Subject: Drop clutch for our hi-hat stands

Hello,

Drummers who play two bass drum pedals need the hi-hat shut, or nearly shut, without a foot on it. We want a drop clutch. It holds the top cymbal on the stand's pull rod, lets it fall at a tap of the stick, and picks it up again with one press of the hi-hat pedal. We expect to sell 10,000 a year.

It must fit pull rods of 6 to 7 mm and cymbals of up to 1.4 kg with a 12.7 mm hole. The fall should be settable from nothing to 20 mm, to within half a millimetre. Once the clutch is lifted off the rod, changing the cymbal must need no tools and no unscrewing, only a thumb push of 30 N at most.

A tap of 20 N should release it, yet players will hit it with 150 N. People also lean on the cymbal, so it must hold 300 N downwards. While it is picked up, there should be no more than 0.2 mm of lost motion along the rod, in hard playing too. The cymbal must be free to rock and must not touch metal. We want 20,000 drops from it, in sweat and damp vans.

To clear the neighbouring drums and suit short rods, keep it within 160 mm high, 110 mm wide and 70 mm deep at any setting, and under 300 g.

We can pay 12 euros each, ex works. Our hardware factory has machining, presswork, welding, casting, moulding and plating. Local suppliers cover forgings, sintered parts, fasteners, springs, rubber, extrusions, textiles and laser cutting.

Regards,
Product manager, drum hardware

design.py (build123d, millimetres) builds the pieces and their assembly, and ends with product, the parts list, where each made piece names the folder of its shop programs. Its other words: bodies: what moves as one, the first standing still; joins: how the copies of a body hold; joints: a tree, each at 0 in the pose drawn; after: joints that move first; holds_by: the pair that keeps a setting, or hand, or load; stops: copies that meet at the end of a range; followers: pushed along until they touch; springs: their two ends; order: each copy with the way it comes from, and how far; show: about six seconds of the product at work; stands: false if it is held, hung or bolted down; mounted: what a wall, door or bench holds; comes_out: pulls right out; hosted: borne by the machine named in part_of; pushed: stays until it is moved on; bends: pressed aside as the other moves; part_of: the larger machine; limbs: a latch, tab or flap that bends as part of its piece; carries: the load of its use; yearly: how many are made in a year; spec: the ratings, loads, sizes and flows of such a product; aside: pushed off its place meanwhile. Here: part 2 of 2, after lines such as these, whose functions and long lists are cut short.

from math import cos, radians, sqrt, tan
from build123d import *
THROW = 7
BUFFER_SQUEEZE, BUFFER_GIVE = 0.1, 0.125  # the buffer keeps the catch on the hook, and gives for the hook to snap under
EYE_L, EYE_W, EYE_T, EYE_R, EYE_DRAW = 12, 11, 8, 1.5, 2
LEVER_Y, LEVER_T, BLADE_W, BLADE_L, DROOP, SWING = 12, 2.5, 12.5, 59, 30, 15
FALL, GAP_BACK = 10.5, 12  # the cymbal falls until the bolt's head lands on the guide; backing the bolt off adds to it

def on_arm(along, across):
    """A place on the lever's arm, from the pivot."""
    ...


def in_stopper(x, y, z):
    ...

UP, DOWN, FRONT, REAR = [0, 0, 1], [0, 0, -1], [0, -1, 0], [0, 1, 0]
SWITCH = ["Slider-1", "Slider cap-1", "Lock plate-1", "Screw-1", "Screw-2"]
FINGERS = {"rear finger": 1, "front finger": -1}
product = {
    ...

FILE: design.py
    "order": [
        {"put": ["Stopper housing-1"]},
        {"group": "slider", "steps": [{"put": ["Slider-1"]}, {"put": ["Lock plate-1"], "from": UP, "travel": 10}, {"put": ["Screw-1"], "from": DOWN, "travel": 15}]},
        {"put": ["@slider"], "from": in_stopper(-1, 0, 0), "travel": 30},
        {"put": ["Slider cap-1"], "from": in_stopper(1, 0, 0), "travel": 15},
        {"put": ["Screw-2"], "from": DOWN, "travel": 16, "aside": {"Stopper housing-1": in_stopper(-THROW, 0, 0)}},
        {"group": "clutch", "steps": [
            {"put": ["Upper body-1"]},
            {"put": ["Clamp bolt-1"], "from": [-1, 0, 0], "travel": 45},
            {"put": ["Washer-1"], "from": [1, 0, 0], "travel": 20},
            {"put": ["Wing nut-1"], "from": [1, 0, 0], "travel": 20},
            {"group": "carrier", "steps": [
                {"put": ["Lower body-1"]},
                {"put": ["Stem-1"], "from": DOWN, "travel": 25},
                {"put": ["Buffer-1"], "from": UP, "travel": 10},
                {"put": ["Cymbal lock nut-1"], "from": DOWN, "travel": 55},
                # The nut comes moulded round its insert
                {"group": "adjusting nut", "steps": [{"put": ["Insert-1"]}, {"put": ["Adjusting nut-1"], "from": DOWN, "travel": 20}, {"put": ["Seat-1"], "from": DOWN, "travel": 10}]},
                {"put": ["@adjusting nut"], "from": DOWN, "travel": 50}]},
            {"put": ["Drop spring-1"], "from": DOWN, "travel": 25},
            {"put": ["Gap bolt-1"], "from": UP, "travel": 80},
            # The bolt pilots the spring, and is turned into the lug to draw the carrier up
            {"put": ["@carrier"], "from": DOWN, "travel": 45},
            {"put": ["Lever spring-1"], "from": REAR, "travel": 15},
            {"group": "lever", "steps": [{"put": ["Lever-1"]}, {"put": ["Paddle-1"], "from": [on_arm(1, 0)[0], 0, on_arm(1, 0)[1]], "travel": 55}]},
            {"put": ["@lever"], "from": REAR, "travel": 15},
            {"put": ["Pivot screw-1"], "from": REAR, "travel": 15},  # the spring's claw is hooked under the blade once this is home
            # The latched stem is set by its flats before the sleeve covers them
            {"put": ["Sleeve-1"], "from": DOWN, "travel": 35},
            # It comes moulded round its steel nut
            {"group": "bolt lock nut", "steps": [{"put": ["Hex nut-1"]}, {"put": ["Bolt lock nut-1"], "from": DOWN, "travel": 10}]},
            {"put": ["@bolt lock nut"], "from": DOWN, "travel": 70},
            {"put": ["Felt-1"], "from": DOWN, "travel": 30}]},
        {"put": ["@clutch"], "from": UP, "travel": 20, "aside": dict.fromkeys([*SWITCH, *FINGERS], in_stopper(THROW, 0, 0))},
    ],
    "carries": [{"on": ["Felt-1"], "newtons": 14}],
    "spec": {
        "size": [None, None, 132], "grams": 300,
        "loads": [{"on": "Stopper housing-1", "newtons": 300, "way": DOWN}, {"joint": "lever", "newtons": 150}],
        "work": [{"drive": "wing nut", "by": "hand", "out": "clamp", "travel": EYE_DRAW, "newtons": 2000}],
    },
    "show": [
        {"move": {"lever": SWING}, "seconds": 0.5},
        {"move": {"drop": FALL}, "seconds": 0.5},
        {"move": {"lever": SWING / 2}, "seconds": 0.5},
        {"move": {"drop": -BUFFER_GIVE}, "seconds": 1.2},
        {"move": {"lever": 0}, "seconds": 0.3},
        {"move": {"drop": 0}, "seconds": 0.1},
        {"move": {"switch": THROW}, "seconds": 0.6},
        {"move": {"stopper": 20}, "seconds": 0.9},
        {"move": {"stopper": 0}, "seconds": 0.9},
        {"move": {"switch": 0}, "seconds": 0.6},
    ],
}
